We supply workshop equipment to schools, sign makers and model shops. We want a benchtop CNC router machine of our own for wood, plastics and soft metal, assembled to order in our shop.

1. Volume is 60 a year. We aim to build it for €2,800, with the cutter motor and electrics included.
2. The cutter must reach all of a 350 × 350 mm area, with 80 mm of vertical travel. Blanks up to 550 × 550 mm must lie fully supported.
3. The place on the bench is 800 mm wide, 1,100 mm deep and 750 mm high, including everything that moves. Nothing may move out toward the operator past the front controls.
4. Mass is 60 kg, so that two people can set it up.
5. The bed carries 20 kg of work. Customers clamp with M6 nuts for 8 mm T-slots, pulling up to 1,000 N each; the bed should lift no more than 0.2 mm.
6. The cutter meets 100 N sideways, from any side, and should give no more than 0.5 mm. Cutter and dust shoe weigh up to 2 kg.
7. Speeds are 50 mm/s horizontally and 25 mm/s vertically.
8. Cutters have 6 mm shanks. A customer must be able to replace a worn cutter motor from a local tool shop.
9. Supply is 230 V, with 1,070 W for the whole machine. Jobs arrive over Ethernet.
10. An emergency stop to ISO 13850 at the front stops cutter and axes. Nothing restarts by itself after a stop or a power cut, and the cutter must not sink when power is off.
11. It works indoors in dust and chips, about three hours a day. Greasing, and taking out the electrics for repair, must not mean dismantling the machine.

---

**What the cutter asks of the frame**

1. Travel is 405 × 440 × 100 mm. That leaves 55 and 90 mm beyond the 350 mm area for cutting round the outside of a job and for homing.
2. The worst side load comes with the cutter low. The collet is then 291 mm below the middle of the beam, so 100 N twists the beam with 29 N·m.
3. The vertical slide with its router weighs about 9.4 kg. With 2 kg of tooling that is 112 N to lift and to hold.

**What moves, and what stays on the bench**

4. The bed stands still and a gantry moves over it. A moving table for 550 mm blanks and 350 mm of travel sweeps at least 900 mm. Kept behind the controls, it would either hang out 215 mm behind this 685 mm base with its load, or need a longer base, which counts against 60 kg.
5. The uprights are 10 mm steel and lean back 23.5°. The router hangs 78 mm ahead of the X shafts, and the lean brings the feet forward, under it. With vertical legs the feet would sit about 74 mm further back, and the cutter's reach would shift as far toward the nose, off the middle of the bed.

**Pushing a 652 mm wide gantry from one screw**

6. One central screw drives a 10 mm steel cross member under the bed. Two screws would resist racking better, but cost a second motor, driver and bearing set. At the end of X, 100 N acts 220 mm off centre: 22 N·m over blocks 85 mm apart on two rails is about 130 N a block.
7. Each upright is held to the cross member's milled end by five M5 screws and two dowels. The front dowel locates; the rear one lies in a slot and only sets the angle.

**Keeping the beam from twisting**

8. Two free 16 mm shafts, 88 mm apart, are the cheap answer and fail. Each would take 100 × 291/88 = 331 N and bend 331 × 596³/(192 × 206,000 × 3,217) = 0.55 mm. That is more than 3 mm at the collet.
9. So each shaft lies on a 490 mm aluminium base, bolted to studs welded inside the 2 mm steel beam cover. Cover, bases and shafts work as one beam. I estimate 0.2 mm of twist at the collet, still to be tested.

**One drive, used three times**

10. Every axis has a 16 mm ball screw of 5 mm lead, a 2.45 N·m stepper and a 1:1 toothed belt. One set of bearings, motors and pulleys serves the cost aim.
11. Motors lie beside their screws. In line, an 82 mm motor would not fit the 66 mm between end plate and nose, and on Z, with 25 mm for its coupling, it would reach about 747 mm at the top of the stroke, which leaves 3 mm of the 750. The X and Z belts lie outside the frame, where they could draw in fingers, so each runs under a fixed cover held by two screws.
12. Torque at the screw, with 1 m/s² of acceleration, 100 N of cutting and some friction:
   - Y: about 160 N, 0.14 N·m
   - X: about 130 N, 0.11 N·m
   - Z: about 225 N, 0.20 N·m
   - Spinning up rotor, screw and pulleys adds roughly 0.1 N·m on each axis.

   Half the holding torque is 1.2 N·m, or 1,385 N of thrust.
13. So far only the short lead and the drive's own drag hold the slide. Its 112 N turns the screw back with 112 × 0.005 × 0.9/2π = 0.08 N·m, against an estimated 0.11 from motor detent, bearings and belt. A 10 mm lead would give 0.16 and the slide would sink, as would a belt-hung one. There is no brake yet; that margin is too small, and item 10 of the check calls for one.
14. A preloaded 7001 pair takes thrust at the driven end of each screw. A 6000 bearing floats at the other.

**Slide and cutter motor**

15. Rods, screw and Z motor ride with the slide; ball blocks and nut stay on the carriage. The back plate's milled ends alone square the slide. The 12 mm rods keep it light and cheap, but flex too much with the slide low, so they must be replaced (item 6 of the check).
16. The cutter motor is a 710 W trim router with a 65 mm barrel, pinched in the lower plate. A separate spindle with an inverter costs more and is not sold in a local tool shop.

**Bed and base**

17. Seven extruded aluminium strips, 15 mm thick, make a 626 × 609 mm bed on three steel tubes. A solid aluminium plate of that size weighs 15 kg; the strips weigh 6.7 kg and come with their slots.
18. The base's walls are folded sheet: 3 and 4 mm steel where they carry the axes, 2 mm aluminium for the side panels and the nose. With the chain tray, also aluminium, that saves 3.8 kg over steel. A casting would need a pattern and more mass.

**Electrics under falling chips**

19. Supply, drivers, controller and relays sit in a closed aluminium drawer under the bed, with an unpierced top and a filtered fan. Two screws free it, and blind-mate connectors replace loose leads.
20. The 24 V supply can give 360 W, but the drivers draw about 3 × 3 A × 24 V = 216 W. With the supply's losses and the 710 W router, the machine stays under 1,070 W.
21. Cables run through chains of 48 mm radius, eight times the thickest cable in them, and climb two covered grooves in the left upright.

**Making, at 60 a year**

- Sheet and plate: laser cut, then folded or milled where a fit needs it; no dies, only jigs.
- Bed strips: extruded, 263 m a year through one die.
- Rail beds: aluminium flat bar, sawn and drilled.
- Nut housings: milled aluminium.
- Belt covers: printed in ABS.
- Z rods: hardened shafting, cut and tapped.
- Small parts: bearing spacers turned, bed tubes and stop sleeves sawn, buffer rings cut from rubber sheet, relay board etched and soldered.
- Bought: screws, guides, bearings, belts, motors, router, supply, drivers, controller, switches and chains.

**Assembly and service**

1. End plate with the Y motor, drawer sockets and both rail beds.
2. Y screw, belt, blocks and cross member.
3. Bed on its tubes, then the rear panel.
4. Left upright, the beam with its carriage, right upright, chain tray, X motor, its belt and cover.
5. Slide, Z motor, belt and cover.
6. Drawer, cables, nose, side panels, router.

The bearing flanges have no spigots, so each is tightened with its nut run up to it. Y is greased through a hole in the rear panel, X along a slot in the carriage plate, and Z through the back plate's window.

**Check against the brief**

1. Cost: not costed. Parts and shop hours must be priced against the €2,800 before release. The trim router, the common drive, the single Y screw and cut sheet serve it.
2. Reach 405 × 440 × 100 mm and bed 626 × 609 mm: met.
3. Room: met. About 730 mm wide with the cord at the left end, 970 deep with the gantry at the rear and the router plugged in, and 672 high, which the raised bed of item 5 brings to about 690. Nothing moves past the controls.
4. Mass: missed. The estimate is 64.5 kg. The 4.5 kg, and what the changes below add, must come out of the uprights, plates and rear panel by making them in aluminium; their thicknesses have to be worked out with the stiffness in item 6.
5. Bed:
   - 20 kg of work: to be tested. The worst foot carries an estimated 34 kg of its rated 40. A 100 N plunge at mid-bed bends the middle tube about 0.16 mm.
   - Clamp lift: missed. The strip alone lifts 0.09 mm between tubes, but about 1.5 mm at its ends, 128 mm outside them. The tubes hold: a clamp presses the strips beside its nut down as hard as it pulls, so with toe and heel 50 mm away a tube bends 1,000 × 50² × 610/(8 × 206,000 × 14,400) = 0.06 mm at mid-length. Two more tubes must carry the ends; bed and gantry must rise to fit them in above the screw heads and cables on the cross member.
6. Stiffness: missed with the slide low, to be tested elsewhere. Along X the estimate is 0.4 mm at mid-stroke, half of it from the Z rods. With the slide low, the lower blocks stand near the middle of the rods, which then give about 2.8 times as much: 0.2 + 2.8 × 0.2 = 0.76 mm. Along Y it is missed too: the rods give the same 0.56 mm, the beam's twist adds 0.2 mm, and racking at the ends of X comes on top. Rods of 16 mm would be three times as stiff and must replace them, with the Z home switch moved clear of their taller blocks; the give with the slide low then has to be worked out again, along X and Y.
7. Speeds need 600 and 300 rpm: to be tested on 24 V.
8. 6 mm collet and shop-bought router: met.
9. 1,070 W and Ethernet: met. Router and drivers take 710 + 216 = 926 W, which leaves 144 W for the supply's losses, controller, relays and fan.
10. Stop and restart: missed; a single two-pole relay cuts the router. If that welds, the cutter runs on, so two force-guided relays in series, low enough for the drawer, must cut it, and START must stay dead while either sticks; their circuit has to be worked out, then tested to ISO 13850. Sinking: missed, because the margin is small and only estimated. Z needs a shorter motor with a spring-applied brake that grips whenever its driver loses power; behind the present one, a brake would have only 38 mm above the X motor. None of the changes named from item 4 on is drawn in the model yet, and each must be made before release.
11. Drawer, and greasing the ball nuts: met. The guide blocks have no grease nipples, so how to oil the Y shafts under the bed is to be tested, first with a long bent spout through the 16 mm slots in which the uprights run. Dust and duty: to be tested; wipers and bearing lips are the only seals on the screws.

Other weak spots: the axes have no encoders, so lost steps go unseen; the test in item 7 must show how much torque is left at full speed. The drawer's cooling air leaves through a 3 mm gap above the floor pan, so its temperature needs a test. A crash at the full 2,770 N can dent the ball bushes, so a lower current limit for the drivers has to be worked out from the bushes' static load rating.

design.py (build123d, millimetres) builds the pieces and their assembly, and ends with product, the parts list, where each made piece names the folder of its shop programs. Its other words: bodies: what moves as one, the first standing still; joins: how the copies of a body hold; joints: a tree, each at 0 in the pose drawn; holds_by: the pair that keeps a setting, or hand, or load; stops: copies that meet at the end of a range; couples: gears, screws, belts and cables; cables: drawn only; order: each copy with the way it comes from, and how far; show: about six seconds of the product at work; carries: the load of its use; yearly: how many are made in a year; spec: the ratings, loads, sizes and flows of such a product; drives: what moves each axis; tools: tool points with their payload. Part 1 of 4:

FILE: design.py
"""Benchtop CNC router: a fixed T-slot bed in a folded steel base, a moving gantry, three ball screws and a trim router.

X runs along the beam, Y from the nose to the rear, Z up from the bench.
"""
import math
from collections import defaultdict
from dataclasses import dataclass

from build123d import *


# ---------------------------------------------------------------- stock and standard sizes
SKIN = 2  # covers
FRAME = 3  # rear panel
STOUT = 4  # end plate and brackets
LIGHT = 1.5  # chain tray, floor pans and drawer
MEDIUM = 6  # top plate, corner tabs and tube plugs
PLATE = 10  # uprights, cross member, carriage and slide
PITCH = {3: 0.5, 4: 0.7, 5: 0.8, 6: 1, 8: 1.25}  # metric coarse threads
TAP_DRILL = {3: 2.5, 4: 3.3, 5: 4.2, 6: 5, 8: 6.8}
CLEAR = {3: 3.4, 4: 4.5, 5: 5.5, 6: 6.6, 8: 9}
HEAD = {3: 5.5, 4: 7, 5: 8.5, 6: 10, 8: 13}  # ISO 4762
KEY = {3: 2.5, 4: 3, 5: 4, 6: 5, 8: 6}
COUNTERBORE = {5: (9.5, 5.2), 6: (11, 6.2)}  # diameter, depth
CLINCH = {3: (4.2, 6.3, 1.5), 4: (5.4, 7.9, 2), 6: (8.7, 11, 4)}  # self-clinching nuts: hole, body, height
WASHER = {4: (4.3, 9, 0.8), 5: (5.3, 10, 1), 8: (8.4, 16, 1.6)}  # ISO 7089
LOCKING_NUT = (8, 4.7, 6.2)  # ISO 7040 M5: flats, hexagon, overall
DRILL_POINT = 0.3  # of the diameter, at 118 degrees
LEAD_IN = 0.5
DOWEL_D, DOWEL_L, DOWEL_DRILL, DOWEL_TIGHT, DOWEL_FREE = 5, 16, 4.8, 4.98, 5.03  # ISO 2338, in reamed holes
WELD_STUD = (4, 10, 5.5, 1)  # ISO 13918 PT: thread, length, flange and its height

# ---------------------------------------------------------------- base
WIDTH, LENGTH = 700, 685
BASE_LOW, BASE_TOP = 2, 114
BASE_HEIGHT, BASE_MID = BASE_TOP - BASE_LOW, (BASE_TOP + BASE_LOW) / 2
INSIDE = WIDTH / 2 - SKIN  # inner faces of the side panels
NOSE_CHAMFER, NOSE_DEPTH = 24, 54
NOSE_LIP = 38  # underneath
RIM, REAR_RIM = 21, 18
CORNER_Y = (21, 51, LENGTH - 51, LENGTH - 21)  # side panel screws
CORNER_Z = (BASE_MID - 36, BASE_MID + 36)
EAR_HEIGHT = 96  # end flanges that take those screws
TAB_DEPTH, TAB_GAP = 36, 0.2  # corner tabs in the nose
PANEL_HOLE, SWITCH_NECK, STOP_STROKE = 22.3, 13, 5  # IEC 60947-5-1 panel switches
SELECTOR_X, STOP_X, SWITCH_Z = 241, 287, 56
SELECTOR_RIM, SELECTOR_ON, SELECTOR_START = 5, 60, 90
SELECTOR_CASE = (36, 40, 36)
END_Y, END_FLANGE, END_EAR = 72, 32, 32  # end plate behind the nose; its flange and the middle bearer carry the Y thrust
REAR_Y, REAR_EAR = LENGTH - FRAME, 62
FLANGE_SHORT, RELIEF_PAST = 6, 1.5  # that flange ends short of the rail beds; reliefs reach past their bends

TUBE_W, TUBE_H, TUBE_WALL, TUBE_R = 40, 20, 2, 2.5  # bed bearers
TUBE_LENGTH, TUBE_MID = REAR_Y - END_Y, (REAR_Y + END_Y) / 2
PLUG_PLAY, PLUG_PITCH, PLUG_SUNK = 0.2, 18, 4  # tube plugs lie back, behind their weld bead
FOOT_D, FOOT_H, FOOT_STUD, FOOT_X, FOOT_INSET = 30, 10, 10, 279, 45
RAIL_BED_W, RAIL_BED_H, END_THREAD, END_DOWEL = 40, 12, 14.5, 12  # bars under the Y rails
RAIL_X, RAIL_BED_Z = 270, FOOT_H + RAIL_BED_H / 2

STRIPS, STRIP_SLOTS, SLOT_PITCH = 7, 3, 29
STRIP_W, STRIP_H = STRIP_SLOTS * SLOT_PITCH, 15
BED_WIDTH, BED_FRONT, BED_LOW = 626, 56, BASE_TOP - STRIP_H
SLOT_MOUTH, SLOT_W, SLOT_LIP, SLOT_DEEP = 8, 14.5, 5, 12  # T-slot 8, for M6 nuts
GROOVE_MOUTH, GROOVE_W, GROOVE_LIP, GROOVE_DEEP = 6.2, 9, 3, 12  # slot 6 underneath, for M5 nuts 8.3 wide
STRIP_UNDERCUT, STRIP_SEAM, STRIP_R, MOUTH_R = 4.5, 0.2, 0.6, 1.2
STRIP_Y = [BED_FRONT + (k + 0.5) * STRIP_W for k in range(STRIPS)]
BEARER_X, BEARER_Z = 185, BED_LOW - TUBE_H / 2
BEARER_HOLES = [y + s * SLOT_PITCH / 2 - TUBE_MID for y in STRIP_Y for s in (-1, 1)]  # both grooves of every strip
BEARER_ACCESS = 10  # lets the screw's head into the tube

# ---------------------------------------------------------------- guides
SHAFT_D, ROD_D = 16, 12
RAIL_LENGTH, RAIL_W, RAIL_FOOT, RAIL_CENTRE = 590, 40, 5, 25  # SBR16 supported shaft
RAIL_ROWS = (-15, 15)
RAIL_HOLES = [(x, y) for x in RAIL_ROWS for y in (-225, -75, 75, 225)]
X_BASE_L, X_BASE_HOLES = 490, [(x, y) for x in RAIL_ROWS for y in (-225, -100, 100, 225)]  # the same support under each X shaft
OPEN_W, OPEN_H, OPEN_CENTRE, OPEN_HOLES = 45, 33, 20, (32, 30)  # SBR16UU block
BLOCK_THREAD = 12


@dataclass(frozen=True)
class Block:
    """Closed ball bush block."""

    shaft: float
    centre: float
    width: float
    length: float
    height: float
    wing: float
    bush: float
    holes: tuple


@dataclass(frozen=True)
class Support:
    """Flanged shaft support with a pinch screw."""

    shaft: float
    pitch: float
    length: float
    width: float
    flange: float
    height: float
    boss: float
    ear: float


Z_BLOCK = Block(ROD_D, 15, 42, 36, 28, 24, 21, (30.5, 26))  # SC12UU
X_SUPPORT = Support(SHAFT_D, 40, 50, 31, 8, 16, 26, 17)  # SHF16
Z_SUPPORT = Support(ROD_D, 36, 47, 28, 7, 13, 25, 14)  # SHF12
EAR_W, X_SUPPORT_TURN, Z_SUPPORT_TURN = 14, 40, 30
SHAFT_FIT = 0.02  # play on a diameter
BUFFER_D, BUFFER_H, BUFFER_THREAD, BUFFER_SQUASH, BUFFER_X = 20, 20, 6, 10, 307  # Y stops; a stalling motor squashes them that far
RING_D, RING_T = 30, 8  # rubber stops on the X shafts
SLEEVE_D, SLEEVE_WALL, SLEEVE_L = 25, 4, 35  # behind the right-hand stops: room for the X chain's loop

# ---------------------------------------------------------------- gantry
Y_RANGE = (-95, 345)
FOOT_Y = (END_Y + BUFFER_H - Y_RANGE[0], REAR_Y - BUFFER_H - Y_RANGE[1])  # cross member and the uprights' feet
CROSS_W, CROSS_Y = FOOT_Y[1] - FOOT_Y[0], sum(FOOT_Y) / 2
RAIL_Z = FOOT_H + RAIL_BED_H
CROSS_LOW = RAIL_Z + RAIL_CENTRE + OPEN_CENTRE
CROSS_TOP = CROSS_LOW + PLATE
CROSS_PAD_X, CROSS_WAIST = 228, [(175, -8), (110, 10)]  # its front edge steps back for the loom and the Y motor
Y_NUT_Y = CROSS_Y + 30  # middle of the Y nut's housing
Y_BLOCKS = [(x, y) for x in (-RAIL_X, RAIL_X) for y in ((OPEN_W - CROSS_W) / 2, (CROSS_W - OPEN_W) / 2)]
FOOT_BOLTS = [(CROSS_Y + 21 * k, CROSS_LOW + PLATE / 2) for k in range(-2, 3)]
FOOT_DOWELS = [(CROSS_Y + 56 * s, CROSS_LOW + PLATE / 2) for s in (-1, 1)]
FOOT_THREAD, FOOT_DOWEL = 17, 9  # depths in the cross member
DOWEL_SLIDE = 3  # the front dowel locates an upright; the rear one lies in a slot and only clocks it
FOOT_LOW, FOOT_HIGH = CROSS_LOW - 5, BED_LOW
UPRIGHT_X = 316  # inner faces
LEAN, LEG_W = 23.5, 91
HEAD_FRONT, HEAD_REAR, HEAD_LOW, HEAD_TOP = 281, 481, 298, 500
HEAD_CUT = (85, 67)  # rear upper corner
LEG_SLOPE = math.tan(math.radians(LEAN))
LEG_UP = Vector(math.sin(math.radians(LEAN)), math.cos(math.radians(LEAN)))
LEG_BACK = Vector(LEG_UP.Y, -LEG_UP.X)
LEG_ROOT = Vector(HEAD_FRONT + LEG_W / 2, HEAD_LOW)  # the leg's middle, where it meets the head
LOOM_GROOVES = [(0, 17), (22, 11)]  # in the left leg, for 24 V and for mains: behind the leg's middle, width
LOOM_DEEP, LOOM_ENDS, LOOM_WINDOW = 7, (-232, 35), 32  # along the leg from its root; the upper windows open just under the beam
LOOM_COVER, LOOM_COVER_T, LOOM_COVER_PAST, LOOM_PITCH, LOOM_SCREWS = (-17, 32), 1, 6, 24, (-220, -148, -23)
BEAM_Z, SHAFT_Y, SHAFT_PITCH = 408, 316, 88
SHAFT_Z = (BEAM_Z - SHAFT_PITCH / 2, BEAM_Z + SHAFT_PITCH / 2)
BEAM_END = UPRIGHT_X - SKIN  # inner faces of the cover's end flanges
COVER_Y, COVER_LOW, COVER_TOP = SHAFT_Y - RAIL_CENTRE - SKIN, 332, 481
COVER_LIP, COVER_EAR = 40, 56
SHAFT_THREAD, ROD_THREAD, SHAFT_CHAMFER = 16, 12, 1  # tapped ends
SIGHT_HOLE = 15  # at a screw's floating end
DUCT_Y, DUCT_W, DUCT_Z, DUCT_LIP, DUCT_LIP_X = 433, 56, 322, 12, 298  # chain tray
DUCT_SCREWS, DUCT_EAR, DUCT_EAR_W = [(DUCT_Y - 10, 310), (DUCT_Y + 10, 310)], 21, 36
GANTRY_EARTH = (457, 333)

# ---------------------------------------------------------------- carriage and slide
CARRIAGE_X, SLIDE_W = -20, 130
CARRIAGE_W, CARRIAGE_LOW, CARRIAGE_TOP = 140, 338, 492
X_END = BEAM_END - X_SUPPORT.height - RING_T - CARRIAGE_W / 2
X_RANGE, Z_RANGE = (-X_END - CARRIAGE_X, X_END - SLEEVE_L - CARRIAGE_X), (-50, 50)
CARRIAGE_Y = SHAFT_Y + OPEN_CENTRE  # front face of the carriage plate
ROD_X, ROD_Y = 43, CARRIAGE_Y + PLATE + Z_BLOCK.centre
X_BLOCKS = [(s * (CARRIAGE_W - OPEN_W) / 2, z) for s in (-1, 1) for z in SHAFT_Z]
Z_BLOCKS = [(x, z) for x in (-ROD_X, ROD_X) for z in (378, 472)]
X_NUT_X, Z_NUT_Z = 5, 426  # middles of the nuts' housings on the carriage
SLIDE_LOW, SLIDE_TOP = 279, 584  # between the spindle plate and the top plate
SLIDE_SPAN = SLIDE_TOP - SLIDE_LOW
ROD_L = SLIDE_SPAN - 0.5  # the rods end free in their upper clamps, so the back plate alone squares the two plates
BACK_Y, BACK_SCREWS, BACK_THREAD = 388, (-50, 0, 50), 12
BACK_WINDOW_W = 56
TOP_FRONT, BOX_REAR, BOX_HEIGHT = 343, 478, 92
BOX_CHAIN_Z, BOX_WINDOW, BOX_EARTH = 546, (28, 14), (468, 575)
SPINDLE_Y, SHOULDER_Y, CLAMP_R, CLAMP_FIT = 238, 305, 43, 0.04
SLIT_W, PINCH_X, PINCH_LUG = 4, 40, (47, 16)  # lug: out to the left, forward of the axis

# ---------------------------------------------------------------- drives
SCREW_D, LEAD, BALL_D, BALL_PCD = 16, 5, 3.4, 16.6  # SFU1605, right-handed; the track is a little wider than its balls
NUT_D, NUT_L, FLANGE_D, FLANGE_T, FLANGE_FLATS, NUT_PCD = 28, 50, 48, 10, 40, 38
NUT_BOLT = NUT_PCD / 2 * math.sqrt(0.5)
HOUSING_W, HOUSING_H, HOUSING_L, HOUSING_CENTRE, HOUSING_PITCH = 56, 40, 20, 21, 42
HOUSING_THREAD, HOUSING_BEVEL = 14, 10
NIPPLE_THREAD, NIPPLE_ELBOW, GREASE_WAY = 5.5, 8, 16  # DIN 71412 M6, and the room for a gun's 15 mm coupler
FIXED_BEARING, FLOATING_BEARING = (12, 28, 8, 17.1), (10, 26, 8, 15.1)  # 7001 and 6000: bore, outside, width, inner ring
FIXED_PAIR, FIXED_HEIGHT, FLOATING_SEAT = 2 * FIXED_BEARING[2], 20, 12
SHIM = (20, 27.9, 0.5)  # DIN 988; picked to pinch the outer rings by 0.03
FIXED_SEAT = FIXED_PAIR + SHIM[2]
BEARING_FLANGE_D, BEARING_PITCH, BEARING_LUG, BEARING_TURN = 36, 43, 11, 55
PASSAGE = 23  # for the lock nut
SPACER_D, SPACER_L, SPACER_BORE = 16, 2, 12.1
LOCK_NUT_D, LOCK_NUT_H, LOCK_THREAD = 21, 7.6, 11  # M12 x 1, with a nylon insert
DRIVE_END, FLOATING_END, CLIP_GROOVE = 10, 11, (9.6, 1.1)
MOTOR_W, MOTOR_L, MOTOR_PITCH, MOTOR_HOLE, MOTOR_PILOT, MOTOR_CAPS = 56.4, 82, 47.14, 5.1, 38.1, (5, 14)  # NEMA 23
MOTOR_SOCKET, MOTOR_PLUG, MOTOR_PLUG_IN = (9, 19, 12), (7, 16.6, 14), 6  # four poles at 3.96
MOTOR_LEAD = ((MOTOR_W + MOTOR_SOCKET[0]) / 2, 0, MOTOR_SOCKET[2] + MOTOR_PLUG[2] - MOTOR_PLUG_IN - MOTOR_L)
MOTOR_SHAFT, MOTOR_SHAFT_L, SHAFT_FLAT = 8, 25, 0.5
MOTOR_SLIDE, PILOT_SLOT, MOTOR_SLOT = 3, 38.5, 5.6  # tightens the belt
HOLDING_TORQUE = 2.45
BELT_PITCH, BELT_W, TEETH, BELT_BACK, BELT_LAND = 5, 9, 20, 1.17, 0.57  # HTD 5M
BELT_TOOTH = [(0.58, 1.94), (1.07, 1.6), (1.44, 0.97), (1.8, 0)]
PITCH_R = TEETH * BELT_PITCH / (2 * math.pi)
HUB_D, HUB_L, RIM_D, RIM_T, PULLEY_FACE = 23, 8, 36, 1.5, 11
PULLEY_L = HUB_L + 2 * RIM_T + PULLEY_FACE
SHORT_BELT, LONG_BELT = 70, 120
X_MOTOR_DROP = 22
BELT_COVER_T, BELT_COVER_GAP, BELT_COVER_GRIP, BELT_COVER_BOSS = 3, 1.5, 11, 12
BELT_COVER_POCKET = (12, 11)  # in the rim, for the nuts of the shaft supports: diameter, depth
X_BELT_COVER, X_BELT_COVER_SCREWS = ((392.75, 378.75), (81.5, 177.5)), [(368, 343), (421, 433)]  # middle and size; all as (z, y)
Z_BELT_COVER, Z_BELT_COVER_SCREWS = ((0, 408), (72, 128)), [(-28, 382), (28, 437)]  # as (x, y) on the slide


@dataclass(frozen=True)
class Drive:
    """A ball screw between two plates, and the motor beside it."""

    origin: Vector  # on the axis, where the fixed bearing's flange seats
    along: Vector
    span: float  # to the floating bearing's plate
    walls: tuple  # what the screws of the fixed and of the floating flange pass through
    to_motor: Vector
    motor_seat: float  # behind the origin
    leads: Vector  # the side where the motor's cable leaves
    pulley: float  # from the origin to the hubs
    lugs: Vector  # the way the bearing flanges lie
    seat: Vector  # from the axis to the nut housing's seat
    nut: float  # from the origin to the nut housing
    nut_turn: float = 0  # at 0 the nut's grease nipple faces away from the seat and points to the floating end

    def on_screw(self, distance, across=None, back=False):
        return place(self.origin + self.along * distance, -self.along if back else self.along, across or self.to_motor)

    def on_motor(self, distance, across=None):
        return place(self.origin + self.to_motor + self.along * distance, -self.along, across or self.to_motor)

    @property
    def nut_place(self):
        return self.on_screw(self.nut, self.seat.cross(self.along))

    @property
    def grease_place(self):
        return self.nut_place * Rot(0, 0, self.nut_turn) * place((0, -FLANGE_FLATS / 2, -FLANGE_T / 2), -REAR, UP) * Rot(0, 0, self.nut_turn)

    @property
    def motor_place(self):
        return self.on_motor(-self.motor_seat, self.leads)


Y_DRIVE = Drive(
    Vector(0, END_Y, CROSS_LOW - HOUSING_CENTRE), Vector(0, 1, 0), TUBE_LENGTH, (STOUT, FRAME),
    Vector(-SHORT_BELT, 0, 0), 0, Vector(-1, 0, 0), LOCK_THREAD,
    Vector(1, 0, 0), Vector(0, 0, 1), Y_NUT_Y - HOUSING_L / 2 - END_Y)
X_DRIVE = Drive(
    Vector(-BEAM_END, CARRIAGE_Y - HOUSING_CENTRE, BEAM_Z), Vector(1, 0, 0), 2 * BEAM_END, (PLATE + SKIN, PLATE + SKIN),
    Vector(0, math.sqrt(LONG_BELT**2 - X_MOTOR_DROP**2), -X_MOTOR_DROP), SKIN, Vector(0, 1, 0), 13.5,
    Vector(0, 1, 0).rotate(Axis.X, -BEARING_TURN), Vector(0, 1, 0), BEAM_END + CARRIAGE_X + X_NUT_X - HOUSING_L / 2, 180)
Z_DRIVE = Drive(
    Vector(CARRIAGE_X, CARRIAGE_Y + PLATE + HOUSING_CENTRE, SLIDE_TOP), Vector(0, 0, -1), SLIDE_SPAN, (MEDIUM, PLATE),
    Vector(0, SHORT_BELT, 0), 0, Vector(1, 0, 0), LOCK_THREAD,
    Vector(1, 0, 0), Vector(0, -1, 0), SLIDE_TOP - Z_NUT_Z - HOUSING_L / 2)

# ---------------------------------------------------------------- router, from the underside of its barrel
ROUTER_Z, ROUTER_TURN, BARREL_D = 197, 24, 65
BARREL_L, FLARE_L, COLLAR_L = 91, 12, 12
CAP_Z = BARREL_L + FLARE_L + COLLAR_L
CAP_SIZE, CAP_SEAM, CAP_H, BRUSH_SUNK, ROCKER_Z = (80, 67, 24), 18, 46, 4, 9
NECK_L, COLLET_L, COLLET_AF, COLLET_THREAD = 16, 14, 21, (15, 10)
LOCK_TURN, LOCK_BOSS, RACK_TURNS, RACK_L, SCALLOP = 40, 19, (-5, 85), 57, (41, 7)  # spindle lock, the barrel's grooves, the collar's screw recesses
CORD_D, CORD_Z, CORD_BOSS, BOOT_L = 7, CAP_Z + 19, 58, 80
MAINS_PLUG_D, MAINS_PLUG_L, MAINS_PLUG_HEAD, MAINS_PLUG_NOTCH, MAINS_PLUG_AT, PIN_PITCH = 37, 62, 20, 5.4, (-68, 239), 19
STRAP_AT, STRAP_D, STRAP_T, STRAP_W = (-215, 212), 31, 1.5, 24

# ---------------------------------------------------------------- electrics
PAN_X, PAN_LIP, PAN_LAP = (31, RAIL_X - RAIL_BED_W / 2), 21, 13  # floor pans, from their lip to the rail beds, under which they lap
PAN_TOP, PAN_Z = FOOT_H, FOOT_H - LIGHT
PAN_TAB, PAN_TAB_SCREW = (18.5, 15), (21.5, 22)
PAN_SCREW_X, PAN_SCREW_Y = PAN_X[1] + PAN_LAP / 2, (-205, 0, 205)  # from the middle of the rail beds
DRAWER_X, DRAWER_W, DRAWER_H, DRAWER_PLAY = 140, 210, 54, 2.5  # the closed drawer with all the electrics
TRAY_W, TRAY_Y, TRAY_Z = DRAWER_W - 2 * LIGHT, (86, LENGTH + LIGHT), PAN_TOP + 3
TRAY_TOP, TRAY_LIP, TRAY_FRONT, TRAY_FACE = TRAY_Z + LIGHT, 16, 48, 66
TRAY_VENT, TRAY_VENTS = (24, 3), [(DRAWER_X + 12 * k, 108) for k in range(-7, 8)]
LID_Y, LID_BROW, LID_SCREWS = (TRAY_Y[0] - 2.5, LENGTH - 0.5), 10, [(y, TRAY_Z + 9.5) for y in (110, 400, 662)]
FACE_SCREWS = [(DRAWER_X + 90 * s, 72) for s in (-1, 1)]
SUPPLY, SUPPLY_AT, SUPPLY_HOLES, SUPPLY_THREAD = (115, 215, 30), (98, 540), (50, 150), 4
DRIVER, DRIVER_AT, DRIVER_HOLES = (76, 118, 34), {"Y": (78, 185), "X": (78, 307), "Z": (202, 185)}, 112
CONTROLLER, CONTROLLER_AT, CONTROLLER_HOLES = (80, 130, 28), (200, 313), 122
RELAY, RELAY_AT, RELAY_HOLES = (34.5, 52.3, 26.4), (190, 605), 59.6  # T92 case
RELAY_POLES, RELAY_ROWS, RELAY_TAB_H = 16, {"coil": -20, "in": 5, "out": 20}, 8
UNIT_FOOT, TERMINAL_W, TERMINAL_Z, TERMINAL_H = 3, 10, 10, 14
BOARD, BOARD_AT, BOARD_HOLES, STANDOFF_D, STANDOFF_H = (76, 120, 1.6), (201, 485), (68, 112), 4.2, 8
BOARD_Z = TRAY_Z + STANDOFF_H
BOARD_FUSES, FUSE_HOLE = [(19, 32), (31, 32)], 2.7
BOARD_TERMINALS = {"supply": (20, 54), "drivers": (-9, 54), "stop": (-19.5, -54), "spindle": (-7, -54), "controller": (7, -54), "fan": (19.5, -54)}
TERMINAL_PITCH, SIGNAL_PITCH = 5.08, 3.5
DOCK, DOCK_PITCH, DOCK_BACK, DOCK_X, DOCK_Z = (54, 12), 68, 10, {"24 V": 115, "mains": 198}, 42  # the drawer plugs into the end plate
PORT_Z, INLET_X, NETWORK_X, FAN_X = 39, 213, 172, 98  # in the drawer's face
PORT_FLANGE, PORT_DEPTH = 3, 32
FAN_W, FAN_T, FAN_PITCH, FAN_BORE, FILTER_T = 40, 10, 32, 37.4, 7
KNOB_D, KNOB_THREAD = 16, 7.2  # DIN 319
LUG_T, LUG_MOUTH, LOCK_WASHER = 1, (14, 0, 2.2), (4.3, 8, 0.5)  # earth studs
TRAY_EARTH, FRAME_EARTH, NOSE_EARTH = (227, 595), (150, 72), (CORNER_Y[0], 0)
INLET_CUT, INLET_PITCH = (27.5, 32), 40  # IEC 60320 C14 with a fuse
SOCKET, SOCKET_PITCH, SOCKET_ENTRY = (62, 62, 44), 80, (20, 14)  # CEE 7/3, behind the motor box; its cable enters so far off centre, so wide
NETWORK_CUT, NETWORK_D, NETWORK_HOLES = 24, 23.6, [(-9.5, 12), (9.5, -12)]  # D-series cut-out, barrel and screws
GROMMET, END_GROMMET, SMALL_GROMMET, SENSOR_GROMMET = (25, 19), (-160, 31), (10, 4), (312, 22)  # hole and bore, and their places
LOOM_CLIP, CORD_CLIP = (16, 12, 1.4, 5.3, 16), (7, 10, 1.2, 4.4, 11.5)  # P-clips: bundle, width, band, hole and its distance
NOSE_CLIPS, PAN_CLIP = [(40, 52), (-100, 52)], (END_GROMMET[0] + LOOM_CLIP[4], 200)  # their screws
CORD_CLIP_AT, CORD_CLIP_Z, CORD_CLIP_THREAD = (25, 325), (350, 470), 8  # under the spindle plate, and on the back plate's right edge
SENSOR, SENSOR_HOLES, SENSOR_GAP = (25, 10, 8), (8, 18), 1.5  # home switches
BRACKET_SCREWS, BRACKET_SHELF = (-36, -15), 41  # from the shelf's outer face; the sensor lies on its inner face
BRACKET_LEG, BRACKET_REACH, SENSOR_OUT, SENSOR_BACK = 6, 32, 36, 3.5
X_BRACKET = (BACK_Y + PLATE + SENSOR_GAP - SENSOR_BACK, 356)
Y_BRACKET = (RAIL_X + OPEN_W / 2 + SENSOR_GAP - SENSOR_BACK, CROSS_LOW - OPEN_H + 2)
Z_SENSOR = (HOUSING_W / 2 + SENSOR_GAP, Z_NUT_Z - HOUSING_L / 2 - Z_RANGE[1] + SENSOR[1] / 2)
CHAIN_W, CHAIN_H, CHAIN_END, CHAIN_PITCH, CHAIN_AXIS, CHAIN_R = 38, 18, 24, 18, 10, 48  # R48 is 8 diameters of the thickest cable
CHAIN_FLANGE, CHAIN_FLANGE_SCREW, CHAIN_SNOUT = 3, 14.5, 12
Y_CHAIN_Z, X_CHAIN_FIXED = PAN_TOP + 0.5 + CHAIN_W / 2, -150  # the Y chain lies on its side in the left floor pan
Y_CHAIN_MOVING = (-212, CROSS_Y)
Y_CHAIN_FIXED = (Y_CHAIN_MOVING[0] + 2 * CHAIN_R, CROSS_Y + sum(Y_RANGE) / 2)  # in the middle of the travel
ANCHOR, ANCHOR_FOOT = (24, 30, 53), [(16, -8), (16, 8)]  # angles at its two ends
GRIP_AT, GRIP_SIZE, GRIP_PITCH, GRIP_MOUTH = (-RAIL_X, 246), (10, 68, 19), 58, (40, 7, 12)  # holds the loom on the cross member

LOW, HANG = (Align.CENTER, Align.CENTER, Align.MIN), (Align.CENTER, Align.CENTER, Align.MAX)
RIGHT, REAR, UP = Vector(1, 0, 0), Vector(0, 1, 0), Vector(0, 0, 1)


# ================================================================ features that many pieces share
def place(origin, z=(0, 0, 1), x=None):
    return Location(Plane(origin, z_dir=z, x_dir=x))


def grid(pitch, centre=(0, 0)):
    """The corners of a rectangle."""
    return [(centre[0] + a * pitch[0] / 2, centre[1] + b * pitch[1] / 2) for a in (-1, 1) for b in (-1, 1)]


def pair(centre, pitch, angle=0):
    """Two points about a centre, on a line at that angle."""
    half = Vector(pitch / 2, 0).rotate(Axis.Z, angle)
    return [(centre[0] + s * half.X, centre[1] + s * half.Y) for s in (-1, 1)]


def on_leg(along, back=0):
    """A point of an upright's leg, as (y, z)."""
    return tuple(LEG_ROOT + LEG_UP * along + LEG_BACK * back)[:2]


def in_groove(along, back):
    """The point of a leg that lies level with on_leg(along), further back."""
    return on_leg(along + back * LEG_SLOPE, back)


def band(corners, t):
    """Section of a folded sheet with an inside radius of one thickness; it lies left of its outside corners."""
    outer = [Vector(*p) for p in corners]
    left = [(b - a).normalized().rotate(Axis.Z, 90) for a, b in zip(outer, outer[1:])]
    inner = [p + (m + n) * (t / (1 + m.dot(n))) for p, m, n in zip(outer, [left[0], *left], [*left, left[-1]])]
    with BuildSketch() as section:
        with BuildLine():
            FilletPolyline(*outer, radius=2 * t)
            FilletPolyline(*inner, radius=t)
            Line(outer[0], inner[0])
            Line(outer[-1], inner[-1])
        make_face()
    return section.sketch


def flange(start, end, height, t, down=False, corner=2):
    """A flange folded up (or down) from a web that lies left of start to end; that line is its outer face."""
    a, b = Vector(*start), Vector(*end)
    along = (b - a).normalized()
    inward = along.rotate(Axis.Z, 90)
    section = band([(0, height), (0, 0), (2 * t + 0.5, 0)], t)
    root = Plane(b + UP * t, x_dir=inward, z_dir=-along) if down else Plane(a, x_dir=inward, z_dir=along)
    with BuildPart() as folded:
        extrude(root * section, amount=(b - a).length, dir=root.z_dir)
        if corner:
            fillet(folded.edges().group_by(Axis.Z)[0 if down else -1].filter_by(lambda e: abs(e.length - t) < 0.01), corner)
    return folded.part


def tapped_hole(m, depth):
    """A blind thread under z = 0, drilled three pitches deeper."""
    core, floor = TAP_DRILL[m], depth + 3 * PITCH[m]
    with BuildPart() as hole:
        with BuildSketch(Plane.XZ):
            Polygon((0, 0), (0, -floor - DRILL_POINT * core), (core / 2, -floor), (core / 2, -depth), (m / 2, -depth), (m / 2, 0), align=None)
        revolve(axis=Axis.Z)
    return hole.part


def dowel_hole(depth):
    """A blind seat under z = 0 for a dowel that goes in so far; it is reamed 1.5 deeper and drilled 2."""
    r, core = DOWEL_TIGHT / 2, DOWEL_DRILL / 2
    with BuildPart() as hole:
        with BuildSketch(Plane.XZ):
            Polygon((0, 0), (0, -depth - 2 - DRILL_POINT * DOWEL_DRILL), (core, -depth - 2), (core, -depth - 1.5), (r, -depth - 1.5), (r, 0), align=None)
        revolve(axis=Axis.Z)
    return hole.part


def oval(middle, pitch, lug):
    """Outline of a two-bolt flange along x."""
    r, s = middle / 2, lug / 2
    cos = (r - s) / (pitch / 2)
    sin = math.sqrt(1 - cos**2)
    with BuildSketch() as outline:
        with BuildLine():
            for k in (-1, 1):
                ThreePointArc((-r * cos, k * r * sin), (0, k * r), (r * cos, k * r * sin))
                ThreePointArc((k * (pitch / 2 + s * cos), s * sin), (k * (pitch / 2 + s), 0), (k * (pitch / 2 + s * cos), -s * sin))
                for j in (-1, 1):
                    Line((k * r * cos, j * r * sin), (k * (pitch / 2 + s * cos), j * s * sin))
        make_face()
    return outline.sketch


def motor_slots(centre, angle):
    """Pilot and screw slots of a NEMA 23 motor, which slides along its belt."""
    with BuildSketch() as slots:
        with Locations(centre):
            SlotCenterToCenter(MOTOR_SLIDE, PILOT_SLOT, rotation=angle)
        with Locations(*grid((MOTOR_PITCH, MOTOR_PITCH), centre)):
            SlotCenterToCenter(MOTOR_SLIDE, MOTOR_SLOT, rotation=angle)
    return slots.sketch


def reliefs(points, t):
    """Round-ended slots, upright, that reach past a bend; each point is on the flange's outer face."""
    with BuildSketch() as slots:
        with Locations(*points):
            SlotOverall(2 * (2 * t + RELIEF_PAST + t / 2), t, rotation=90)
    return slots.sketch


# ================================================================ base
def make_side_panel():
    """A channel with the nose's outline at its front; it serves on either side. x runs to the rear."""
    high, bend, start = BASE_HEIGHT / 2, 2 * SKIN, NOSE_DEPTH + 1
    half = [(0, high - NOSE_CHAMFER), (NOSE_CHAMFER, high), (start - SKIN, high), (start - SKIN, high - bend - RELIEF_PAST),
            (start, high - bend - RELIEF_PAST), (start, high - bend), (LENGTH, high - bend)]
    with BuildPart() as panel:
        with BuildSketch() as web:
            Polygon(*[(x, -y) for x, y in half], *half[::-1], align=None)
            fillet(web.vertices().filter_by_position(Axis.X, 0, NOSE_CHAMFER), bend)
            with Locations(*[(y, z - BASE_MID) for y in CORNER_Y for z in CORNER_Z]):
                Circle(CLEAR[6] / 2, mode=Mode.SUBTRACT)
        extrude(amount=SKIN)
        add(flange((start, -high), (LENGTH, -high), RIM, SKIN, corner=0))
        add(flange((LENGTH, high), (start, high), RIM, SKIN, corner=0))
    return panel.part


SWITCH_HOLES = [(-x, SWITCH_Z - BASE_MID) for x in (SELECTOR_X, STOP_X)]


def make_front_panel():
    """The nose: four folds, and the two switches at its right end."""
    high, face = BASE_HEIGHT / 2, BASE_HEIGHT / 2 - NOSE_CHAMFER
    section = band([(-high, NOSE_LIP), (-high, NOSE_CHAMFER), (-face, 0), (face, 0), (high, NOSE_CHAMFER), (high, NOSE_DEPTH)], SKIN)
    with BuildPart() as panel:
        extrude(Plane.YZ * section, amount=INSIDE, both=True)
        with Locations(*SWITCH_HOLES):
            Hole(PANEL_HOLE / 2, SKIN)
    return panel.part


TAB_HOLES = [(CORNER_Y[0], z - BASE_MID) for z in CORNER_Z]


def make_corner_tab():
    """MIG welded into each end of the nose, for the side panel's first two screws and the nose's earth"""
    inset = SKIN + TAB_GAP
    shift = inset * math.tan(math.radians(22.5))
    half = [(inset, BASE_HEIGHT / 2 - NOSE_CHAMFER - shift), (NOSE_CHAMFER + shift, BASE_HEIGHT / 2 - inset), (TAB_DEPTH, BASE_HEIGHT / 2 - inset)]
    with BuildPart() as tab:
        with BuildSketch() as outline:
            Polygon(*[(x, -y) for x, y in half], *half[::-1], align=None)
            fillet(outline.vertices(), SKIN)
        extrude(amount=MEDIUM)
        with Locations(*TAB_HOLES):
            Hole(6 / 2)
        with Locations(NOSE_EARTH):
            Hole(4 / 2)
    return tab.part


RAIL_ENDS, BEARER_ENDS = pair((0, RAIL_BED_Z), 2 * RAIL_X), [(s * BEARER_X, BEARER_Z) for s in (-1, 0, 1)]
TUBE_SCREWS = [p for end in RAIL_ENDS + BEARER_ENDS for p in pair(end, PLUG_PITCH)]
Y_SCREW_AT = (0, Y_DRIVE.origin.Z)
Y_BUFFERS = [(x, CROSS_LOW + PLATE / 2) for x in (-BUFFER_X, BUFFER_X)]
Y_BRACKET_SCREWS = [(Y_BRACKET[0], Y_BRACKET[1] - z) for z in BRACKET_SCREWS]
EAR_Z = (BASE_MID - EAR_HEIGHT / 2, BASE_MID + EAR_HEIGHT / 2)
LOWER_FLANGE_X, WEB_LOW = PAN_X[1] - FLANGE_SHORT, BASE_LOW + 1
PAN_TAB_SCREWS = pair((0, PAN_TAB_SCREW[1]), 2 * PAN_TAB_SCREW[0])
DOCKS = [(x, DOCK_Z) for x in DOCK_X.values()]
DOCK_SCREWS = [p for dock in DOCKS for p in pair(dock, DOCK_PITCH)]
NOSE_CLIP_HOLES = [(x, BASE_LOW, END_Y - y) for x, y in NOSE_CLIPS]
Y_MOTOR_AT = (Y_DRIVE.to_motor.X, Y_DRIVE.origin.Z)


def make_end_plate():
    """A wall behind the nose that carries the rail beds, the bearers, the Y drive and the drawer's sockets"""
    bend, side, top = 2 * STOUT, WIDTH / 2 - RIM + 1, BED_LOW - 1
    half = [(LOWER_FLANGE_X, BASE_LOW + bend), (LOWER_FLANGE_X, WEB_LOW), (side - 4, WEB_LOW), (side - 4, EAR_Z[0]), (INSIDE - bend, EAR_Z[0]),
            (INSIDE - bend, EAR_Z[1]), (side, EAR_Z[1]), (side, top)]
    slots = motor_slots(Y_MOTOR_AT, 0)
    notches = reliefs([(s * (LOWER_FLANGE_X + STOUT / 2), BASE_LOW) for s in (-1, 1)], STOUT)
    with BuildPart() as plate:
        with BuildSketch():
            Polygon(*half, *[(-x, z) for x, z in half[::-1]], align=None)
            add([slots, notches], mode=Mode.SUBTRACT)
            for points, d in ((TUBE_SCREWS + Y_BUFFERS, CLEAR[6]), ([Y_SCREW_AT], PASSAGE), (pair(Y_SCREW_AT, BEARING_PITCH), CLEAR[5]), (RAIL_ENDS, DOWEL_FREE),
                              (Y_BRACKET_SCREWS + PAN_TAB_SCREWS + [FRAME_EARTH], CLEAR[4]), (DOCK_SCREWS, 3),
                              ([END_GROMMET], GROMMET[0]), ([SENSOR_GROMMET], SMALL_GROMMET[0])):
                with Locations(*points):
                    Circle(d / 2, mode=Mode.SUBTRACT)
            with Locations(*DOCKS):
                RectangleRounded(DOCK[0] + 6, DOCK[1] + 6, 2, mode=Mode.SUBTRACT)
        extrude(amount=STOUT)
        add(flange((-LOWER_FLANGE_X, BASE_LOW), (LOWER_FLANGE_X, BASE_LOW), END_FLANGE, STOUT))
        add(flange((INSIDE, EAR_Z[0]), (INSIDE, EAR_Z[1]), END_EAR, STOUT))
        add(flange((-INSIDE, EAR_Z[1]), (-INSIDE, EAR_Z[0]), END_EAR, STOUT))
        with Locations(*[place((x, z, END_Y - CORNER_Y[1]), RIGHT) for x in (-INSIDE, INSIDE) for z in CORNER_Z]):
            Hole(CLINCH[6][0] / 2, bend)
        with Locations(*[place(p, REAR) for p in NOSE_CLIP_HOLES]):
            Hole(5 / 2, bend)
    return plate.part


Y_GREASE_AT = (0, Y_DRIVE.origin.Z - FLANGE_FLATS / 2 - NIPPLE_ELBOW)


def make_rear_panel():
    """Closes the base and carries the bearers and the Y screw's floating end. The drawer and a grease gun go in through it."""
    bend, side = 2 * FRAME, WIDTH / 2 - RIM - 0.5
    half = [(side - 2, WEB_LOW), (side - 2, EAR_Z[0]), (INSIDE - bend, EAR_Z[0]), (INSIDE - bend, EAR_Z[1]), (side, EAR_Z[1]), (side, BASE_TOP - bend)]
    with BuildPart() as panel:
        with BuildSketch():
            Polygon(*half, *[(-x, z) for x, z in half[::-1]], align=None)
            for points, d in ((TUBE_SCREWS + Y_BUFFERS, CLEAR[6]), (pair(Y_SCREW_AT, BEARING_PITCH), CLEAR[5]), (RAIL_ENDS, DOWEL_FREE),
                              (PAN_TAB_SCREWS, CLEAR[4]), (FACE_SCREWS, 4), ([Y_GREASE_AT], GREASE_WAY)):
                with Locations(*points):
                    Circle(d / 2, mode=Mode.SUBTRACT)
            with Locations((DRAWER_X, PAN_TOP + DRAWER_H / 2)):
                RectangleRounded(DRAWER_W + 2 * DRAWER_PLAY, DRAWER_H + 2, 1.5, mode=Mode.SUBTRACT)
        extrude(amount=FRAME)
        add(flange((side, BASE_TOP), (-side, BASE_TOP), REAR_RIM, FRAME, corner=0))
        add(flange((INSIDE, EAR_Z[0]), (INSIDE, EAR_Z[1]), REAR_EAR, FRAME))
        add(flange((-INSIDE, EAR_Z[1]), (-INSIDE, EAR_Z[0]), REAR_EAR, FRAME))
        with Locations(*[place((0, z, LENGTH - y), RIGHT) for y in CORNER_Y[2:] for z in CORNER_Z]):
            Hole(CLINCH[6][0] / 2, WIDTH)
    return panel.part


PLUG_HOLES = pair((0, 0), PLUG_PITCH)
FEET = pair((RAIL_X - FOOT_X, 0), TUBE_LENGTH - 2 * FOOT_INSET, 90)
RAIL_BED_HOLES = {5: RAIL_HOLES, 4: [(RAIL_X - PAN_SCREW_X, y) for y in PAN_SCREW_Y], 6: FEET}
RAIL_BED_ENDS = [((x, s * TUBE_LENGTH / 2, 0), REAR * s) for x, _ in PLUG_HOLES for s in (-1, 1)]
RAIL_BED_DOWELS = [((0, s * TUBE_LENGTH / 2, 0), REAR * s) for s in (-1, 1)]


def make_rail_bed():
    """Carries a Y rail on top; two feet and, on its +x side, a floor pan are screwed under it. A dowel locates each end"""
    hole, seat = tapped_hole(6, END_THREAD), dowel_hole(END_DOWEL)
    with BuildPart() as bar:
        Box(RAIL_BED_W, TUBE_LENGTH, RAIL_BED_H)
        for m, points in RAIL_BED_HOLES.items():
            with Locations(*points):
                Hole(m / 2)
        with Locations(*[place(*end) for end in RAIL_BED_ENDS]):
            add(hole, mode=Mode.SUBTRACT)
        with Locations(*[place(*end) for end in RAIL_BED_DOWELS]):
            add(seat, mode=Mode.SUBTRACT)
    return bar.part


def make_bed_bearer():
    """The strips are screwed to its top wall, through larger holes below; the first screw, beside the plug, takes both walls"""
    with BuildPart() as beam:
        with BuildSketch(Plane.XZ):
            RectangleRounded(TUBE_W, TUBE_H, TUBE_R)
            RectangleRounded(TUBE_W - 2 * TUBE_WALL, TUBE_H - 2 * TUBE_WALL, TUBE_R - TUBE_WALL, mode=Mode.SUBTRACT)
        extrude(amount=TUBE_LENGTH / 2, both=True)
        with Locations(*[(0, y, TUBE_H / 2) for y in BEARER_HOLES]):
            Hole(CLEAR[5] / 2)
        with Locations(*[(0, y, -TUBE_H / 2) for y in BEARER_HOLES[1:]]):
            Hole(BEARER_ACCESS / 2, 2 * TUBE_WALL)
    return beam.part


def make_tube_plug():
    """TIG welded into a tube's end"""
    with BuildPart() as plug:
        with BuildSketch():
            RectangleRounded(TUBE_W - 2 * TUBE_WALL - PLUG_PLAY, TUBE_H - 2 * TUBE_WALL - PLUG_PLAY, 1.5)
        extrude(amount=MEDIUM)
        with Locations(*PLUG_HOLES):
            Hole(6 / 2)
    return plug.part


def strip_section():
    half = (STRIP_W - STRIP_SEAM) / 2
    with BuildSketch() as section:
        Rectangle(2 * half, STRIP_H, align=(Align.CENTER, Align.MIN))
        with Locations(*[((k - (STRIP_SLOTS - 1) / 2) * SLOT_PITCH, STRIP_H) for k in range(STRIP_SLOTS)]):
            Rectangle(SLOT_MOUTH, SLOT_DEEP, align=(Align.CENTER, Align.MAX), mode=Mode.SUBTRACT)
            with Locations((0, -SLOT_LIP)):
                Rectangle(SLOT_W, SLOT_DEEP - SLOT_LIP, align=(Align.CENTER, Align.MAX), mode=Mode.SUBTRACT)
        with Locations(*pair((0, 0), SLOT_PITCH)):
            Rectangle(GROOVE_MOUTH, GROOVE_DEEP, align=(Align.CENTER, Align.MIN), mode=Mode.SUBTRACT)
            with Locations((0, GROOVE_LIP)):
                Rectangle(GROOVE_W, GROOVE_DEEP - GROOVE_LIP, align=(Align.CENTER, Align.MIN), mode=Mode.SUBTRACT)
        with Locations(*pair((0, 0), 2 * half)):
            Rectangle(2 * STRIP_UNDERCUT, GROOVE_DEEP, align=(Align.CENTER, Align.MIN), mode=Mode.SUBTRACT)
        corners = [(Vector(v), MOUTH_R if v.Y > STRIP_H - 1 and abs(v.X) < half - 1 else STRIP_R) for v in section.vertices()]
        for point, radius in corners:
            fillet(section.vertices().sort_by_distance(point)[0], radius)
    return section.sketch


def make_bed_strip():
    with BuildPart() as strip:
        extrude(Plane.YZ * strip_section(), amount=BED_WIDTH / 2, both=True)
    return strip.part


FIXED_ANCHOR = place((Y_CHAIN_FIXED[0] + CHAIN_AXIS, Y_CHAIN_FIXED[1], PAN_TOP), UP, RIGHT)
MOVING_ANCHOR = place((Y_CHAIN_MOVING[0] - CHAIN_AXIS, Y_CHAIN_MOVING[1], CROSS_LOW), -UP, -RIGHT)
FIXED_ANCHOR_SCREWS, MOVING_ANCHOR_SCREWS = [[tuple((at * Pos(*p)).position)[:2] for p in ANCHOR_FOOT] for at in (FIXED_ANCHOR, MOVING_ANCHOR)]
PAN_NUTS, PAN_SCREWS = [*FIXED_ANCHOR_SCREWS, PAN_CLIP], [(PAN_SCREW_X, y) for y in PAN_SCREW_Y]


def make_floor_pan():
    """The drawer slides in the right-hand pan; the other, turned end for end, carries the Y chain. Chips fall through between them"""
    (lip, bed), bend, end = PAN_X, 2 * LIGHT, TUBE_LENGTH / 2
    on_lip, low = place((lip + LIGHT, 0, 0), -RIGHT, UP), PAN_LIP - PAN_TAB[1]
    tabs = [on_lip * flange(a, b, PAN_TAB[0], LIGHT) for a, b in (((low, -end), (PAN_LIP, -end)), ((PAN_LIP, end), (low, end)))]
    section = band([(lip, PAN_LIP), (lip, 0), (bed + PAN_LAP, 0)], LIGHT)
    with BuildPart() as pan:
        extrude(Plane.XZ * section, amount=end - bend, both=True)
        with Locations(*pair((0, 0), TUBE_LENGTH, 90)):  # reliefs under the tabs
            Box(WIDTH, 2 * (bend + RELIEF_PAST), low, align=LOW, mode=Mode.SUBTRACT)
        add(tabs)
        for points, d in ((PAN_SCREWS, CLEAR[4]), ([(-x, TUBE_MID - y) for x, y in PAN_NUTS], CLINCH[4][0])):
            with Locations(*points):
                Hole(d / 2)
        with Locations(place((PAN_TAB_SCREW[0], 0, PAN_TAB_SCREW[1] - PAN_Z), REAR)):
            Hole(CLINCH[4][0] / 2, TUBE_LENGTH)
    return pan.part


UNIT_SCREWS = [*[p for at in DRIVER_AT.values() for p in pair(at, DRIVER_HOLES, 90)], *pair(CONTROLLER_AT, CONTROLLER_HOLES, 90)]
SUPPLY_SCREWS, BOARD_SCREWS, RELAY_SCREWS = grid(SUPPLY_HOLES, SUPPLY_AT), grid(BOARD_HOLES, BOARD_AT), pair(RELAY_AT, RELAY_HOLES, 90)
INLET_SCREWS, FAN_SCREWS = pair((INLET_X, PORT_Z), INLET_PITCH), grid((FAN_PITCH, FAN_PITCH), (FAN_X, PORT_Z))
NETWORK_SCREWS = [(NETWORK_X - x, PORT_Z + z) for x, z in NETWORK_HOLES]


def make_electrical_tray():
    """The drawer's floor, front wall and face. Filtered air comes in through the face and leaves downward"""
    (front, rear), bend = TRAY_Y, 2 * LIGHT
    side, inset, face = TRAY_W / 2, bend + 1 + LIGHT, DRAWER_W / 2 + DRAWER_PLAY - 0.5
    left, right, relief = DRAWER_X - side, DRAWER_X + side, side - bend - RELIEF_PAST
    corner = [(relief, bend + 1), (relief, inset), (side - bend, inset)]
    half = [(x, front + y) for x, y in [(side - 0.5, bend), (side - 0.5, bend + 1), *corner]]
    half += [(x, rear - y) for x, y in [*corner[::-1], (face, bend + 1), (face, bend)]]
    with BuildPart() as tray:
        with BuildSketch():
            Polygon(*[(DRAWER_X + x, y) for x, y in half], *[(DRAWER_X - x, y) for x, y in half[::-1]], align=None)
            for points, d in ((UNIT_SCREWS, CLINCH[4][0]), (RELAY_SCREWS, CLINCH[3][0]), (BOARD_SCREWS, STANDOFF_D), (SUPPLY_SCREWS + [TRAY_EARTH], CLEAR[4])):
                with Locations(*points):
                    Circle(d / 2, mode=Mode.SUBTRACT)
            with Locations(*TRAY_VENTS):
                SlotOverall(*TRAY_VENT, rotation=90, mode=Mode.SUBTRACT)
        extrude(amount=LIGHT)
        add(flange((left + 0.5, front), (right - 0.5, front), TRAY_FRONT, LIGHT))
        add(flange((DRAWER_X + face, rear), (DRAWER_X - face, rear), TRAY_FACE, LIGHT))
        add(flange((right, front + inset), (right, rear - inset), TRAY_LIP, LIGHT))
        add(flange((left, rear - inset), (left, front + inset), TRAY_LIP, LIGHT))
        with Locations(*[place((DRAWER_X, y, z - TRAY_Z), RIGHT) for y, z in LID_SCREWS]):
            Hole(CLINCH[3][0] / 2, TRAY_W)
        with BuildSketch(Plane((0, front, -TRAY_Z), RIGHT, -REAR)):
            with Locations(*DOCKS):
                RectangleRounded(DOCK[0] + 0.6, DOCK[1] + 0.6, 1)
            with Locations(*DOCK_SCREWS):
                Circle(CLINCH[3][0] / 2)
        extrude(amount=-LIGHT, mode=Mode.SUBTRACT)
        with BuildSketch(Plane((0, rear, -TRAY_Z), RIGHT, -REAR)):
            with Locations((INLET_X, PORT_Z)):
                RectangleRounded(*INLET_CUT, 2)
            for points, d in ((INLET_SCREWS, CLINCH[3][0]), ([(NETWORK_X, PORT_Z)], NETWORK_CUT), ([(FAN_X, PORT_Z)], FAN_BORE),
                              (NETWORK_SCREWS + FAN_SCREWS, CLEAR[3]), (FACE_SCREWS + [(DRAWER_X, PORT_Z)], CLEAR[4])):
                with Locations(*points):
                    Circle(d / 2)
        extrude(amount=LIGHT, mode=Mode.SUBTRACT)
    return tray.part


def make_drawer_lid():
    """An unpierced hood over the tray; its sides reach below the tray as skids. Drawn upside down"""
    (front, rear), bend, half = LID_Y, 2 * LIGHT, DRAWER_W / 2
    inset, top = bend + 1, PAN_TOP + DRAWER_H
    with BuildPart() as lid:
        with BuildSketch():
            with Locations((0, rear)):
                Rectangle(2 * (half - bend), rear - front - inset, align=(Align.CENTER, Align.MAX))
                Rectangle(2 * (half - inset), rear - front - bend, align=(Align.CENTER, Align.MAX))
        extrude(amount=LIGHT)
        add(flange((inset - half, front), (half - inset, front), LID_BROW, LIGHT))
        add(flange((half, front + inset), (half, rear), DRAWER_H, LIGHT))
        add(flange((-half, rear), (-half, front + inset), DRAWER_H, LIGHT))
        with BuildSketch(Plane.YZ):
            with Locations(*[(y, top - z) for y, z in LID_SCREWS]):
                Circle(CLEAR[3] / 2)
            with Locations((rear, DRAWER_H)):  # clears the bend of the tray's face
                Rectangle(12, 12, rotation=45)
        extrude(amount=DRAWER_W, both=True, mode=Mode.SUBTRACT)
    return lid.part


ANCHOR_HOLES = [(0, 0, Y_CHAIN_Z - PAN_TOP + (k - 0.5) * CHAIN_PITCH) for k in range(3)]


def make_chain_anchor():
    """An angle for one end of the Y chain: standing, it takes it on the first two holes, hanging on the last two"""
    (foot, width, height), bend = ANCHOR, 2 * FRAME
    with BuildPart() as anchor:
        with BuildSketch() as web:
            with Locations((bend, 0)):
                Rectangle(foot - bend, width, align=(Align.MIN, Align.CENTER))
            fillet(web.vertices().group_by(Axis.X)[-1], 2)
            with Locations(*ANCHOR_FOOT):
                Circle(CLEAR[4] / 2, mode=Mode.SUBTRACT)
        extrude(amount=FRAME)
        add(flange((0, width / 2), (0, -width / 2), height, FRAME))
        with Locations(*[place(p, RIGHT) for p in ANCHOR_HOLES]):
            Hole(4 / 2, bend)
    return anchor.part


BRACKET_HOLES = [(0, z) for z in BRACKET_SCREWS]
SHELF_HOLES = [(SENSOR_BACK + x, 0, SENSOR_OUT) for x in SENSOR_HOLES]

def make_sensor_bracket():
    """An angle that holds a home switch under its shelf"""
    bend, waist = 2 * STOUT, BRACKET_SCREWS[1] - BRACKET_LEG
    with BuildPart() as bracket:
        with BuildSketch() as web:
            Polygon((-BRACKET_LEG, BRACKET_SCREWS[0] - BRACKET_LEG), (BRACKET_LEG, BRACKET_SCREWS[0] - BRACKET_LEG), (BRACKET_LEG, waist),
                    (BRACKET_REACH, waist), (BRACKET_REACH, -bend), (SENSOR_BACK, -bend), (SENSOR_BACK, -bend - RELIEF_PAST), (-BRACKET_LEG, -bend - RELIEF_PAST), align=None)
            fillet(web.vertices().filter_by_position(Axis.Y, -50, waist), 2)
            with Locations(*BRACKET_HOLES):
                Circle(4 / 2, mode=Mode.SUBTRACT)
        extrude(amount=STOUT)
        add(flange((BRACKET_REACH, 0), (SENSOR_BACK, 0), BRACKET_SHELF, STOUT))
        with Locations(*[place(p, REAR) for p in SHELF_HOLES]):
            Hole(3 / 2, bend)
    return bracket.part


def make_relay_board():
    """Two fuses and the three relays that the stop button drops"""
    with BuildPart() as board:
        with BuildSketch():
            Rectangle(*BOARD[:2])
            with Locations(*grid(BOARD_HOLES)):
                Circle(3.2 / 2, mode=Mode.SUBTRACT)
            with Locations(*BOARD_FUSES):
                Circle(FUSE_HOLE / 2, mode=Mode.SUBTRACT)
        extrude(amount=BOARD[2])
    return board.part


# ================================================================ gantry
Y_BLOCK_SCREWS = [p for block in Y_BLOCKS for p in grid(OPEN_HOLES, block)]
GRIP_SCREWS, Y_HOUSING_SCREWS = pair(GRIP_AT, GRIP_PITCH, 90), pair((0, Y_NUT_Y - CROSS_Y), HOUSING_PITCH)
CROSS_LOOM_SCREWS = [(x, y - CROSS_Y) for x, y in MOVING_ANCHOR_SCREWS + GRIP_SCREWS]
CROSS_BOLTS, CROSS_DOWELS = [[((s * UPRIGHT_X, y - CROSS_Y, z - CROSS_LOW), RIGHT * s) for s in (-1, 1) for y, z in points] for points in (FOOT_BOLTS, FOOT_DOWELS)]


def cross_outline(end=UPRIGHT_X):
    half = [*CROSS_WAIST[::-1], (CROSS_PAD_X, CROSS_WAIST[0][1]), (CROSS_PAD_X, -CROSS_W / 2), (end, -CROSS_W / 2), (end, CROSS_W / 2)]
    with BuildSketch() as outline:
        Polygon(*half, *[(-x, y) for x, y in half[::-1]], align=None)
        fillet(outline.vertices().filter_by_position(Axis.X, -CROSS_PAD_X, CROSS_PAD_X), 10)
    return outline.sketch


def make_cross_member():
    """Joins the uprights under the bed and keeps them from racking; they are dowelled to its milled ends"""
    hole, seat = tapped_hole(5, FOOT_THREAD), dowel_hole(FOOT_DOWEL)
    with BuildPart() as member:
        extrude(cross_outline(), amount=PLATE, dir=UP)
        for points, d in ((Y_BLOCK_SCREWS, CLEAR[5]), (CROSS_LOOM_SCREWS, 4)):
            with Locations(*points):
                Hole(d / 2)
        with Locations(*[(*p, PLATE) for p in Y_HOUSING_SCREWS]):
            CounterBoreHole(CLEAR[6] / 2, COUNTERBORE[6][0] / 2, COUNTERBORE[6][1])
        for ends, shape in ((CROSS_BOLTS, hole), (CROSS_DOWELS, seat)):
            with Locations(*[place(*end) for end in ends]):
                add(shape, mode=Mode.SUBTRACT)
    return member.part


X_SCREW_AT = (X_DRIVE.origin.Y, BEAM_Z)
X_MOTOR_AT = (X_SCREW_AT[0] + X_DRIVE.to_motor.Y, BEAM_Z - X_MOTOR_DROP)
X_BELT_ANGLE = -math.degrees(math.asin(X_MOTOR_DROP / LONG_BELT))
SHAFT_ENDS = [(SHAFT_Y, z) for z in SHAFT_Z]
X_SUPPORT_SCREWS = [p for end in SHAFT_ENDS for p in pair(end, X_SUPPORT.pitch, -X_SUPPORT_TURN)]
X_BEARING_SCREWS = pair(X_SCREW_AT, BEARING_PITCH, -BEARING_TURN)
X_BRACKET_SCREWS = [(X_BRACKET[0], X_BRACKET[1] + z) for z in BRACKET_SCREWS]
COVER_SCREWS = [on_leg(along, s * LOOM_PITCH / 2) for along in LOOM_SCREWS for s in (-1, 1)]
LOOM_WINDOWS = (LOOM_ENDS[0] + LOOM_WINDOW / 2, LOOM_ENDS[1] - LOOM_WINDOW / 2)
UPRIGHT_HOLES = [(SHAFT_ENDS, CLEAR[8]), (X_SUPPORT_SCREWS + X_BEARING_SCREWS, CLEAR[5]), (FOOT_BOLTS, CLEAR[5]), (DUCT_SCREWS, CLEAR[4])]
RIGHT_HOLES = UPRIGHT_HOLES + [([X_SCREW_AT], SIGHT_HOLE)]
LEFT_HOLES = UPRIGHT_HOLES + [([X_SCREW_AT], PASSAGE), (X_BRACKET_SCREWS + [GANTRY_EARTH], CLEAR[4]), (COVER_SCREWS + [(y, z) for z, y in X_BELT_COVER_SCREWS], 4)]


def upright_outline(holes):
    """Foot, leaning leg and head; x runs to the rear and y up."""
    notch = HEAD_FRONT + LEG_W
    corners = [((FOOT_Y[0], FOOT_LOW), 4), ((FOOT_Y[1], FOOT_LOW), 4), ((FOOT_Y[1], FOOT_HIGH), 4),
               ((notch - (HEAD_LOW - FOOT_HIGH) * LEG_SLOPE, FOOT_HIGH), 5), ((notch, HEAD_LOW), 6), ((HEAD_REAR, HEAD_LOW), 6),
               ((HEAD_REAR, HEAD_TOP - HEAD_CUT[1]), 25), ((HEAD_REAR - HEAD_CUT[0], HEAD_TOP), 25), ((HEAD_FRONT, HEAD_TOP), 6),
               ((HEAD_FRONT, HEAD_LOW), 5), ((FOOT_Y[0], HEAD_LOW - (HEAD_FRONT - FOOT_Y[0]) / LEG_SLOPE), 10)]
    with BuildSketch() as outline:
        Polygon(*[p for p, _ in corners], align=None)
        for point, radius in corners:
            fillet(outline.vertices().sort_by_distance(point)[0], radius)
        for points, d in [*holes, (FOOT_DOWELS[:1], DOWEL_FREE)]:
            with Locations(*points):
                Circle(d / 2, mode=Mode.SUBTRACT)
        with Locations(FOOT_DOWELS[1]):
            SlotCenterToCenter(DOWEL_SLIDE, DOWEL_FREE, mode=Mode.SUBTRACT)
    return outline.sketch


def make_right_upright():
    with BuildPart() as upright:
        extrude(upright_outline(RIGHT_HOLES), amount=PLATE, dir=UP)
    return upright.part


def make_left_upright():
    """Also carries the X motor and the home switch; the cables climb in two grooves of its outer face."""
    with BuildPart() as upright:
        extrude(upright_outline(LEFT_HOLES), amount=PLATE, dir=UP)
        extrude(motor_slots(X_MOTOR_AT, X_BELT_ANGLE), amount=PLATE, dir=UP, mode=Mode.SUBTRACT)
        for back, width in LOOM_GROOVES:
            with BuildSketch():
                with Locations(*[in_groove(along, back) for along in LOOM_WINDOWS]):
                    RectangleRounded(width, LOOM_WINDOW, 3, rotation=-LEAN)
            extrude(amount=PLATE, mode=Mode.SUBTRACT)
            with Locations(in_groove(sum(LOOM_ENDS) / 2, back)):
                Box(width, LOOM_WINDOWS[1] - LOOM_WINDOWS[0], 2 * LOOM_DEEP, rotation=(0, 0, -LEAN), mode=Mode.SUBTRACT)
    return upright.part
